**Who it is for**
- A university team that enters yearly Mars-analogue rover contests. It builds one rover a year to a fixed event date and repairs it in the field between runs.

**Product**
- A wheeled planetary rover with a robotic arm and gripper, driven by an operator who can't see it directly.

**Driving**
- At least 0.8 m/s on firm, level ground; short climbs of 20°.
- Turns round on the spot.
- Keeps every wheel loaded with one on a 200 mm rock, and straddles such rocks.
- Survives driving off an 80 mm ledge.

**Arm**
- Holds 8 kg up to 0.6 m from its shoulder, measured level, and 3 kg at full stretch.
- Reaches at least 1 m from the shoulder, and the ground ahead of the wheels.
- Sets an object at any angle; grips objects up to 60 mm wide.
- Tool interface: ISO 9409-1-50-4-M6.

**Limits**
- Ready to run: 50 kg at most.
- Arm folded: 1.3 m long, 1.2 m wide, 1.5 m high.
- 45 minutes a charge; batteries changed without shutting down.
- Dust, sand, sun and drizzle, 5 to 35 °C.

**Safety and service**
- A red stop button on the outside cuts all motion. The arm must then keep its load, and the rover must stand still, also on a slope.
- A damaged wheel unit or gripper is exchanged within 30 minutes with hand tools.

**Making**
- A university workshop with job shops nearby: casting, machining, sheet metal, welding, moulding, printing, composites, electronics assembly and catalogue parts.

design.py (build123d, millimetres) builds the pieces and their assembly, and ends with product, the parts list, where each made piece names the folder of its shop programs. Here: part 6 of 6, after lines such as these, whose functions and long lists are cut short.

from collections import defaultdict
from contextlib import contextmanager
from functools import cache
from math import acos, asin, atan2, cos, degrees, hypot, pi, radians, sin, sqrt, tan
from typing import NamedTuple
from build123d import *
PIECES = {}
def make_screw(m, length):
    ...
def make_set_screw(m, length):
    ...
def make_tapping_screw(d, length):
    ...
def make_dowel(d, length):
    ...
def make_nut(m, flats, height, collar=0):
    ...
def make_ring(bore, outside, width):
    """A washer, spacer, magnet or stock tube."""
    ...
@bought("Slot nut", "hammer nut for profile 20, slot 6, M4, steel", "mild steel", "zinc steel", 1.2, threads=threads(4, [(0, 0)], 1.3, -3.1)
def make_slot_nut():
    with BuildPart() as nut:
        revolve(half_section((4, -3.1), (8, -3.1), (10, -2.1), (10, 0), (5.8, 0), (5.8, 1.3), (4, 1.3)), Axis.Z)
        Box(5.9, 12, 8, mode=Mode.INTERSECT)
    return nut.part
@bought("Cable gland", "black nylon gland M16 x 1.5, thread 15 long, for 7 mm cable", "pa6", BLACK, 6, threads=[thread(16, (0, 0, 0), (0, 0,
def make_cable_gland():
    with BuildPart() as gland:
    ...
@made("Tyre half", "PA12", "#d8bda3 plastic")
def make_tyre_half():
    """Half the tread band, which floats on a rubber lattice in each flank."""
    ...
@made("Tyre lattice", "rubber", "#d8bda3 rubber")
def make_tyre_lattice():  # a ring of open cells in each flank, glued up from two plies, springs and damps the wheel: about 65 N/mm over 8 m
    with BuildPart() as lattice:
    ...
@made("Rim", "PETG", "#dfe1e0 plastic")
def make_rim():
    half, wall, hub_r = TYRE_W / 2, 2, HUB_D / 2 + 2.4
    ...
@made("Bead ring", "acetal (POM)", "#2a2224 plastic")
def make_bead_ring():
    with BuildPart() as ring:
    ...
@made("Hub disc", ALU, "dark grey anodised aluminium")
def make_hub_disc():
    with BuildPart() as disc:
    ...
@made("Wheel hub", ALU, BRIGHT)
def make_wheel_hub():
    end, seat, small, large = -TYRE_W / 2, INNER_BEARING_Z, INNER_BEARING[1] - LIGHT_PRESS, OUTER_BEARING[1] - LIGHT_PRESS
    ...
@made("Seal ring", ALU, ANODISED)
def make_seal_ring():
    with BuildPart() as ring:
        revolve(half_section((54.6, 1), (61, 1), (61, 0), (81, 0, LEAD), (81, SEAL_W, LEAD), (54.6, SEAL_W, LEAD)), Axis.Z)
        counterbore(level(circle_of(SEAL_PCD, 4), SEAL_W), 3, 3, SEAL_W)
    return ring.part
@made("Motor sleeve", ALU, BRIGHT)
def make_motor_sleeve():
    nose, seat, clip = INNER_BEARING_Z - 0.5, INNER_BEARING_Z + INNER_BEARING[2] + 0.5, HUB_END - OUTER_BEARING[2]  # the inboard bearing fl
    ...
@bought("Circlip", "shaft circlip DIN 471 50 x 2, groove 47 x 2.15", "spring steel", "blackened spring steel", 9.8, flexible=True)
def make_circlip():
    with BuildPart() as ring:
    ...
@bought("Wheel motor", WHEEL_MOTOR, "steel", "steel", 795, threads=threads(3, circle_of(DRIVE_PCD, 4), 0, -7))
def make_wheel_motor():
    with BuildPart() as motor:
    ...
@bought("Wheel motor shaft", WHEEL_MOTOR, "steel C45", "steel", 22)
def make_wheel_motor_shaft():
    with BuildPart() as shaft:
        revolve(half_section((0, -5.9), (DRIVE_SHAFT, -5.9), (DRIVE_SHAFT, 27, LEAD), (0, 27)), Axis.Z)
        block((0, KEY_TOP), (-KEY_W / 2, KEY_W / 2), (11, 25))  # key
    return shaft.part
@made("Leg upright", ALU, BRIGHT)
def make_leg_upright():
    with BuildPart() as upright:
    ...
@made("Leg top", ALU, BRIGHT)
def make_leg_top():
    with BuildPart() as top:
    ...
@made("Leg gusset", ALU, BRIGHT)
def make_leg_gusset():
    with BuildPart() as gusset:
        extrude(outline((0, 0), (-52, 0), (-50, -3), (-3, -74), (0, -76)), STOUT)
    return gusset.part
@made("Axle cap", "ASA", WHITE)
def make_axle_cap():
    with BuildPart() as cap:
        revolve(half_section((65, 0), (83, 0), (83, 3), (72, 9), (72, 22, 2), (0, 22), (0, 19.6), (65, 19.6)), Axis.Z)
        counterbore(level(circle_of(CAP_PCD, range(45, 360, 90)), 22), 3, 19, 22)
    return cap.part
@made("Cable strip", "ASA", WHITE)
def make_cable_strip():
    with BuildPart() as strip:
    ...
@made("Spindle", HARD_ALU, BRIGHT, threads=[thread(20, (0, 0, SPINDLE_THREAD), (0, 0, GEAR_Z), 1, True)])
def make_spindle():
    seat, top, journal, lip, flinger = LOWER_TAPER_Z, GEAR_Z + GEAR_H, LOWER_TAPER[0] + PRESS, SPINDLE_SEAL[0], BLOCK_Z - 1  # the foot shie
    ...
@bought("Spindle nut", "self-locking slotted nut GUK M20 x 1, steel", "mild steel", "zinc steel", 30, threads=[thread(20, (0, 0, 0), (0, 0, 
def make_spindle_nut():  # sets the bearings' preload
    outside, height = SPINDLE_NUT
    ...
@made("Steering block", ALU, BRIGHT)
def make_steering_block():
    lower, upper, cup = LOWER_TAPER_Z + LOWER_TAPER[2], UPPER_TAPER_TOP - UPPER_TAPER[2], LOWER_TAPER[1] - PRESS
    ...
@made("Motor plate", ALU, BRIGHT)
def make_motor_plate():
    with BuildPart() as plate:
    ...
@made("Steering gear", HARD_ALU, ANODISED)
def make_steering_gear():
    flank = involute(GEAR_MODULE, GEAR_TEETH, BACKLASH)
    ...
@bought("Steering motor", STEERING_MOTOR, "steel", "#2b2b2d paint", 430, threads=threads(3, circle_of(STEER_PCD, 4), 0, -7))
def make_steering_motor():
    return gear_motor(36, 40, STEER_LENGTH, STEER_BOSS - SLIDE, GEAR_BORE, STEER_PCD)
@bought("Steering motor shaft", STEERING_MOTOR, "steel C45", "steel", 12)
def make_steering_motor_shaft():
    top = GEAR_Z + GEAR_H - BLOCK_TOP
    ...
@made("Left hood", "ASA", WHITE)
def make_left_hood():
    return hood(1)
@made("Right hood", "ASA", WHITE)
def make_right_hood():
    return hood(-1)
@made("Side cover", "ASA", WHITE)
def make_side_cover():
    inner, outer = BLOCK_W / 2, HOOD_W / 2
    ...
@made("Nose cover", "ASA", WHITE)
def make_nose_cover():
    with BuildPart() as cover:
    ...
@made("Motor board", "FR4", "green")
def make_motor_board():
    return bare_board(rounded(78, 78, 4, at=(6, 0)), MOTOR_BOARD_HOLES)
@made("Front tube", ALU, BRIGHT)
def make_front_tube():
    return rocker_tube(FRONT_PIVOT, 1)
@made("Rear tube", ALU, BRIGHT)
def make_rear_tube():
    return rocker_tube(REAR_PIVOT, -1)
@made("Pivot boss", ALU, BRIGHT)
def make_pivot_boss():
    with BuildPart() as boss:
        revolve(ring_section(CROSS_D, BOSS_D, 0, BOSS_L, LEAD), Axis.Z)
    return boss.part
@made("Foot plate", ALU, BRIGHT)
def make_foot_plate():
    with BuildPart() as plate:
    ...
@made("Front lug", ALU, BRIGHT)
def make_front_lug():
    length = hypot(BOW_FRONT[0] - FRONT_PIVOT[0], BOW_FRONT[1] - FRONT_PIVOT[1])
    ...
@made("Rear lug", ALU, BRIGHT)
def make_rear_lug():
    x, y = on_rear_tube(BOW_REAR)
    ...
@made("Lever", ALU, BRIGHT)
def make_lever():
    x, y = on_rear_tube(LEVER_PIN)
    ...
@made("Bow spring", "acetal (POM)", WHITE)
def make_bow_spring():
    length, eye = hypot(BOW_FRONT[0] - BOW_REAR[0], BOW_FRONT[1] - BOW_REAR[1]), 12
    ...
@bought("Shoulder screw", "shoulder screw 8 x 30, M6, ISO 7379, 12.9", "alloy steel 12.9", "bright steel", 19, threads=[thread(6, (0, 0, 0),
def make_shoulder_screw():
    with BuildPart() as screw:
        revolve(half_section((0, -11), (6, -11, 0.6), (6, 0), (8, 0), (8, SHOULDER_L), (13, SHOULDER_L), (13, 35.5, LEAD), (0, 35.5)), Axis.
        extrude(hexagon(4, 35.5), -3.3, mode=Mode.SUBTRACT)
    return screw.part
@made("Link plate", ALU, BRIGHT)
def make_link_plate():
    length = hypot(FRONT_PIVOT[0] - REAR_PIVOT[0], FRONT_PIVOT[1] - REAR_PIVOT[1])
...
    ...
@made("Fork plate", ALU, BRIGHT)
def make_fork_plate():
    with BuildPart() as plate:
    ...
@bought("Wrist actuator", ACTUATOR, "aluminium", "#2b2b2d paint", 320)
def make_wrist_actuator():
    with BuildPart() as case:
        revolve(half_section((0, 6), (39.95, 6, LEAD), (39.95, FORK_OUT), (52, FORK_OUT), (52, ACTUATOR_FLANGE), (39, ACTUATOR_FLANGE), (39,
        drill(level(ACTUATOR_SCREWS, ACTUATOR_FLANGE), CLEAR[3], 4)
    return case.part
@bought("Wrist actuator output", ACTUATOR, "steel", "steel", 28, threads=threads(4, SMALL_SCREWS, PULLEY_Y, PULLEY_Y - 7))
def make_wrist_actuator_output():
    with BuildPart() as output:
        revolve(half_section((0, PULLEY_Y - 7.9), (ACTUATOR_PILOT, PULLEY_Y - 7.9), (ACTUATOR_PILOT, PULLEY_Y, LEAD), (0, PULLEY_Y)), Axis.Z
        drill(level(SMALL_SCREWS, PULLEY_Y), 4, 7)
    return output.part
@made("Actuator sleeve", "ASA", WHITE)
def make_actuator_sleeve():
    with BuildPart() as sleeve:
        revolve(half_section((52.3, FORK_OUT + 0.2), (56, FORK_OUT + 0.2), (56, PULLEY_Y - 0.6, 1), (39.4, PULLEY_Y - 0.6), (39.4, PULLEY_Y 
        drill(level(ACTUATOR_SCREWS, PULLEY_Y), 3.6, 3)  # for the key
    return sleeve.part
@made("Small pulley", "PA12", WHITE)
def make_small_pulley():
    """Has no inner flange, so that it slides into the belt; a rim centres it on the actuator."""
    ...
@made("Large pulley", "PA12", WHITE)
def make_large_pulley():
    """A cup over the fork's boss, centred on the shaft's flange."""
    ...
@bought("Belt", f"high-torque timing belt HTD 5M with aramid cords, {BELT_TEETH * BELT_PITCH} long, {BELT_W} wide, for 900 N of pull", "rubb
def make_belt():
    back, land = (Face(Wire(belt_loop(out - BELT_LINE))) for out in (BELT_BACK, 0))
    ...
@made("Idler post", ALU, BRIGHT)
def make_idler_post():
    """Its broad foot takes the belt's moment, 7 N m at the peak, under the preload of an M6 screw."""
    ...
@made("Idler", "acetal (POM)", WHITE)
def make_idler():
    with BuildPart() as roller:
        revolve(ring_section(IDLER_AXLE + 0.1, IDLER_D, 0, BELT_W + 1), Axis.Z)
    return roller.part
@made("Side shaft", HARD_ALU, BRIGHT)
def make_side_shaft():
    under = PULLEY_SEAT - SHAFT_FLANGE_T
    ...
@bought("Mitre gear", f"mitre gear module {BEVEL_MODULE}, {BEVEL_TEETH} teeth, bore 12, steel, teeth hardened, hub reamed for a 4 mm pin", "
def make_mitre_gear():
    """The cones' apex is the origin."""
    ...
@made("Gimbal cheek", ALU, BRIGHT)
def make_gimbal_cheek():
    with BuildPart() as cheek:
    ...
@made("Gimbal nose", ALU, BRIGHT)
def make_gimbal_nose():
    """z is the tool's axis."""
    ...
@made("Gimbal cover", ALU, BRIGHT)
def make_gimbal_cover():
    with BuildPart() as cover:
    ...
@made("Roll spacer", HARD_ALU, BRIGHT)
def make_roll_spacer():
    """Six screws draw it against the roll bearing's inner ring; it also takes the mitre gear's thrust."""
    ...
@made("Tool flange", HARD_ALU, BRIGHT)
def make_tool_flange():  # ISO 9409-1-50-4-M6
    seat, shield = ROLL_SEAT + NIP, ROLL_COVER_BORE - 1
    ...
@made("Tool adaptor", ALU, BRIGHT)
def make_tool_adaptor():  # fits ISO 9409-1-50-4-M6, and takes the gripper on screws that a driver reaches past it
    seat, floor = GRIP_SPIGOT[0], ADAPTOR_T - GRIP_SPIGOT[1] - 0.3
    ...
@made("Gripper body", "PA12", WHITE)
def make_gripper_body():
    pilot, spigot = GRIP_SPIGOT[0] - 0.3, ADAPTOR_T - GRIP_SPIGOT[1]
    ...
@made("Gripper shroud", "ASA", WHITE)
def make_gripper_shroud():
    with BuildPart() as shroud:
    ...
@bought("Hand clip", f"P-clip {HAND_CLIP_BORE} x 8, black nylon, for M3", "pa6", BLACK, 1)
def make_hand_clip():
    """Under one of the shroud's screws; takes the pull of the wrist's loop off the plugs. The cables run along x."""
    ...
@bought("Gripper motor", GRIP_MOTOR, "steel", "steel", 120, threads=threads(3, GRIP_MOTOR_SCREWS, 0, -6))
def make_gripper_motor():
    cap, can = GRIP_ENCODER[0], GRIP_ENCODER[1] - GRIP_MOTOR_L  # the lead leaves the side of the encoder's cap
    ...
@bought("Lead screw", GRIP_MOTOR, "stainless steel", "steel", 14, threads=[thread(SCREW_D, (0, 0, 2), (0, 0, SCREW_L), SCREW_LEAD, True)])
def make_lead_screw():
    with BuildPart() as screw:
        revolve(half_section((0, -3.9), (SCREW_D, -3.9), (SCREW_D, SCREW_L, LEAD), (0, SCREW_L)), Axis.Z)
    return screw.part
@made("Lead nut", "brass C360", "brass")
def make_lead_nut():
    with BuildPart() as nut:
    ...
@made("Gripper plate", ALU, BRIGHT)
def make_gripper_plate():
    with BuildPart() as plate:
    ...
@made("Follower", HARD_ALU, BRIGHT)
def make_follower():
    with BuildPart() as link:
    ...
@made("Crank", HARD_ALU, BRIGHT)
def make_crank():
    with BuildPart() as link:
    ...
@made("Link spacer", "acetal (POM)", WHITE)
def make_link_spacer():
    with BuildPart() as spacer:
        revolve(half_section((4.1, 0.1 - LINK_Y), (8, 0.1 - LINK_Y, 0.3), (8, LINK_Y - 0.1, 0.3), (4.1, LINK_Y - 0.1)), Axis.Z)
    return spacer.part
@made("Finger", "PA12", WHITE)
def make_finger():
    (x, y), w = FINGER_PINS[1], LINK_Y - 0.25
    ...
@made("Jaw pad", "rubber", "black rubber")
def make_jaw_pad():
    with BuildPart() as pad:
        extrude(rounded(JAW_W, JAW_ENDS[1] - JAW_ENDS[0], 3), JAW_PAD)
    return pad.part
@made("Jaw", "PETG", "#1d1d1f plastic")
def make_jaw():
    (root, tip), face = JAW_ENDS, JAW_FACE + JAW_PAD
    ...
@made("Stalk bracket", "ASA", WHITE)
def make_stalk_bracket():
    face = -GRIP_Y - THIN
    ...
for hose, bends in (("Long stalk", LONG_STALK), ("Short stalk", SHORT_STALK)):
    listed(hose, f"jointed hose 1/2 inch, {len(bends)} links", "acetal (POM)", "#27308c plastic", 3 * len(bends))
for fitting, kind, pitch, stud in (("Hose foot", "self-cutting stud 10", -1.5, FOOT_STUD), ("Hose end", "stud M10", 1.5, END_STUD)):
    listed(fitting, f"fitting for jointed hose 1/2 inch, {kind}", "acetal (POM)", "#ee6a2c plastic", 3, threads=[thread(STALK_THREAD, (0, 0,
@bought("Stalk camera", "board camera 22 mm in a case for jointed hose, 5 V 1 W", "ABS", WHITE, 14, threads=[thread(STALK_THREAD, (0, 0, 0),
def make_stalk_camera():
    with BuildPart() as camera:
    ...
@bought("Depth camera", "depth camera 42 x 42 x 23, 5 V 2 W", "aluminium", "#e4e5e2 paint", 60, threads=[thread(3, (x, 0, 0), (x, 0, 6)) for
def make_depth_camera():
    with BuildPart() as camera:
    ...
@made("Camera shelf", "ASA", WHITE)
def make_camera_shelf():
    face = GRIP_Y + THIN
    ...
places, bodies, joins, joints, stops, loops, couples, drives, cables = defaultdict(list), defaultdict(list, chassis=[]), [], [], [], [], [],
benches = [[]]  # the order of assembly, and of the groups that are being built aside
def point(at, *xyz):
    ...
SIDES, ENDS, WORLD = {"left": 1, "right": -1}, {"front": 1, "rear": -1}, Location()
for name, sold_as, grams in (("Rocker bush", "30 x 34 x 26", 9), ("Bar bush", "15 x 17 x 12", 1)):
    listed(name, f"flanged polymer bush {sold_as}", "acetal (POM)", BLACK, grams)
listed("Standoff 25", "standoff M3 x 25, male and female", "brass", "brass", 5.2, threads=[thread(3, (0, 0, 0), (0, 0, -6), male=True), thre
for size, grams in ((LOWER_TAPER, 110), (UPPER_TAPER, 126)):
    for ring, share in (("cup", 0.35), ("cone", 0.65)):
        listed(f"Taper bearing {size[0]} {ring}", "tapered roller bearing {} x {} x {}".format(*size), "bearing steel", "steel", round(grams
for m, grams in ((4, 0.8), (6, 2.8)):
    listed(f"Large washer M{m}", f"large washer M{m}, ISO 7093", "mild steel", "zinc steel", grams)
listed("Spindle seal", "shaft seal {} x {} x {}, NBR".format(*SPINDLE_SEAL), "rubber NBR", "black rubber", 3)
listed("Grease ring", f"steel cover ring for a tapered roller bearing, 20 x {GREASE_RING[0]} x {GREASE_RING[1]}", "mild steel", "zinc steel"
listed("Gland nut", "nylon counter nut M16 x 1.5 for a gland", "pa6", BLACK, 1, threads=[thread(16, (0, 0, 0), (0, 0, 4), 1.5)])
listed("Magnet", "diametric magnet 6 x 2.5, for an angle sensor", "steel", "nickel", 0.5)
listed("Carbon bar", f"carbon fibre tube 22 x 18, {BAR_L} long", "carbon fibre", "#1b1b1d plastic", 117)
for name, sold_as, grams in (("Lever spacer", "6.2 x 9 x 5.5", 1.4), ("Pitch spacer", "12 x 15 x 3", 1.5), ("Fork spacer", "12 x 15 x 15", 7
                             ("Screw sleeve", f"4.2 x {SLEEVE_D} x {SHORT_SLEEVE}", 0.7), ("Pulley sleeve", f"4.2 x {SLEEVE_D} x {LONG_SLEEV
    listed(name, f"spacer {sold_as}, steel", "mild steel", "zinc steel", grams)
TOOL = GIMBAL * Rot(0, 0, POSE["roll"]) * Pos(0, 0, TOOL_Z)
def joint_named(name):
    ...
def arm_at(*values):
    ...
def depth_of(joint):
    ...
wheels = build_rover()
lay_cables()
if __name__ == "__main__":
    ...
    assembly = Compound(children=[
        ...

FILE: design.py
        *[at * make_dowel(4, 28) for at in places["Dowel 4x28"]],  # Dowel 4x28
        *[at * make_dowel(4, 35) for at in places["Dowel 4x35"]],  # Dowel 4x35
        *[at * make_dowel(5, 20) for at in places["Dowel 5x20"]],  # Dowel 5x20
        *[at * make_dowel(6, 12) for at in places["Dowel 6x12"]],  # Dowel 6x12
        *[at * make_dowel(6, 20) for at in places["Dowel 6x20"]],  # Dowel 6x20
        *[at * make_dowel(10, 24) for at in places["Dowel 10x24"]],  # Dowel 10x24
        *[at * make_nut(3, 5.5, 2.4, 1.6) for at in places["Lock nut M3"]],  # Lock nut M3
        *[at * make_nut(4, 7, 3.2, 1.8) for at in places["Lock nut M4"]],  # Lock nut M4
        *[at * make_nut(5, 8, 4.7, 1.5) for at in places["Lock nut M5"]],  # Lock nut M5
        *[at * make_nut(6, 10, 5.2, 1.8) for at in places["Lock nut M6"]],  # Lock nut M6
        *[at * make_screw(3, 10) for at in places["Screw M3x10"]],  # Screw M3x10
        *[at * make_screw(3, 16) for at in places["Screw M3x16"]],  # Screw M3x16
        *[at * make_screw(3, 30) for at in places["Screw M3x30"]],  # Screw M3x30
        *[at * make_screw(3, 8) for at in places["Screw M3x8"]],  # Screw M3x8
        *[at * make_screw(4, 10) for at in places["Screw M4x10"]],  # Screw M4x10
        *[at * make_screw(4, 12) for at in places["Screw M4x12"]],  # Screw M4x12
        *[at * make_screw(4, 14) for at in places["Screw M4x14"]],  # Screw M4x14
        *[at * make_screw(4, 16) for at in places["Screw M4x16"]],  # Screw M4x16
        *[at * make_screw(4, 20) for at in places["Screw M4x20"]],  # Screw M4x20
        *[at * make_screw(4, 35) for at in places["Screw M4x35"]],  # Screw M4x35
        *[at * make_screw(6, 50) for at in places["Screw M6x50"]],  # Screw M6x50
        *[at * make_screw(5, 12) for at in places["Screw M5x12"]],  # Screw M5x12
        *[at * make_screw(5, 16) for at in places["Screw M5x16"]],  # Screw M5x16
        *[at * make_screw(5, 20) for at in places["Screw M5x20"]],  # Screw M5x20
        *[at * make_screw(5, 25) for at in places["Screw M5x25"]],  # Screw M5x25
        *[at * make_screw(6, 12) for at in places["Screw M6x12"]],  # Screw M6x12
        *[at * make_screw(6, 16) for at in places["Screw M6x16"]],  # Screw M6x16
        *[at * make_screw(6, 25) for at in places["Screw M6x25"]],  # Screw M6x25
        *[at * make_screw(6, 40) for at in places["Screw M6x40"]],  # Screw M6x40
        *[at * make_set_screw(4, 6) for at in places["Set screw M4x6"]],  # Set screw M4x6
        *[at * make_tapping_screw(2.9, 13) for at in places["Tapping screw 2.9x13"]],  # Tapping screw 2.9x13
        *[at * make_tapping_screw(2.9, 22) for at in places["Tapping screw 2.9x22"]],  # Tapping screw 2.9x22
        *[at * make_tapping_screw(2.9, 9.5) for at in places["Tapping screw 2.9x9.5"]],  # Tapping screw 2.9x9.5
        *[at * make_tapping_screw(3.9, 16) for at in places["Tapping screw 3.9x16"]],  # Tapping screw 3.9x16
        *[at * make_tapping_screw(3.9, 9.5) for at in places["Tapping screw 3.9x9.5"]],  # Tapping screw 3.9x9.5
        *[at * make_nut(6, 10, 3) for at in places["Thin nut M6"]],  # Thin nut M6
        *[at * make_ring(6.4, 12, 1.6) for at in places["Washer M6"]],  # Washer M6
    ])
    product = {
        "name": "Kalman planetary rover with six-axis arm",
        "yearly": 1,

        "pieces": {name: PIECES[name] for name in places},
        "bodies": dict(bodies),
        "joins": joins,  # screws in metal without a lock nut are set with thread locker
        "joints": sorted(joints, key=depth_of),
        "stops": stops,
        "loops": loops,
        "couples": couples,
        "drives": drives,
        "tools": [{"on": "Tool flange-1", "at": point(TOOL, 0, 0, 170), "payload_kg": 8}],  # within 0.6 m of the shoulder; 3 kg at full stretch, where more would overheat the shoulder and tip the rover
        "rolls": {"along": [1, 0, 0], "wheels": wheels},
        # Packs: up to 6 x 22.2 V 4 Ah (three fitted), each through its own 20 A fuse and ideal diode on the power board, so that any can be changed while running. The 24 V rails carry the packs' 19.8 to 25.2 V.
        # The power board's controller measures each pack's voltage and the brake rail, and sends them over the CAN bus to displays and operator.
        # Switching, behind a 3 A fuse: On latches the logic relay K3 and the pilot relay K4, Off drops both. K4 holds K1 and K2. The stop button has one contact before K4's coil and one after K1's and K2's:
        # it cuts every motor. Only On starts the drives again.
        # Brake rail, 2.2 A, through K4's second contact and the stop button's third: a fuse of 1 A for base and shoulder, one of 2 A for elbow, forearm and wrist, by cores of the arm's trunk to the Bus plugs,
        # and one of 1 A for the wheels, by cores of their trunks to the motor boards. Each of these lifts its wheel's brake only while the motor drives or holds.
        # Nothing joins it to the motors' rails, so at a stop all ten brakes fall in, whatever the motors generate and the controllers do.
        # Wheel rail, relay K1 and fuse of 30 A: a trunk with a fuse of 15 A to each motor board; its two bridges (limited to 6.5 A) feed wheel motor (2.9 A, leg loop) and steering motor (2.6 A, pulsed to 12 V), and take their encoders.
        # Each bridge reports its current and its faults to the controller, which holds a blocked motor to its rated current.
        # At rest K1 lays this rail on the dump resistor, so that the wheel motors brake through their bridges' diodes.
        # Arm rail, relay K2 of 30 A, fuse 20 A: the arm's trunk to the XT30 plugs of base, shoulder and elbow (5 A, peak 13); each board takes its motor's Hall sensors and thermistor, switches its brake and reads the output's angle.
        # The elbow's board feeds forearm (1.5 A, peak 2.5) and both wrist actuators through a 5 A fuse. The motor board in the rack, behind a 5 A fuse, drives the gripper (0.9 A) through cores of the trunk, and a payload through a panel socket.
        # What braking motors give back goes, from 26.2 V, through a chopper into two 10 ohm resistors (137 W).
        # Logic rail, K3 and fuse of 7.5 A: master board, from there the CAN bus in all trunks with a fuse of 1 A each, and the two converters, whose outputs the master board shares out through fuses:
        # 12 V to computer, radios, access point, mast camera and transmitters; 5 V to displays, small camera, and the arm's cameras and compass.
        # Signals: the radios to the master board, and this to the computer, by serial lines; access point and panel socket to the computer by Ethernet; the arm's cameras and compass by USB, in a trunk of their own;
        # mast camera to cooled transmitter, and small camera to video transmitter, across the master board. The two action cameras run on their own cells.
        "cables": cables,
        "order": benches[0],
        "show": [
            {"move": arm_at(0, 0, 0, 0, 0, 0, 6) | {"roll": 500}, "seconds": 1.2},
            {"move": arm_at(20, 50, -30, 0, 50, 0, joint_named("grip")["range"][1]) | {"left front steering": -52, "right front steering": 52, "left rear steering": 52, "right rear steering": -52}, "seconds": 1.5},
            {"move": arm_at(20, 68, -36, 15, 30, 60, 9), "seconds": 0.9},
            {"move": arm_at(20, 68, -36, 15, 30, 60, 3), "seconds": 0.9},
            {"move": arm_at(-30, 20, -35, -40, 0, -50, 3), "seconds": 1.3},
            {"move": arm_at(0, 0, 0, 0, 0, 0, 0) | {f"{side} {end} steering": 0 for side in SIDES for end in ENDS}, "seconds": 1},
        ],
        "spec": {"grams": 46500, "volts": 24},
    }
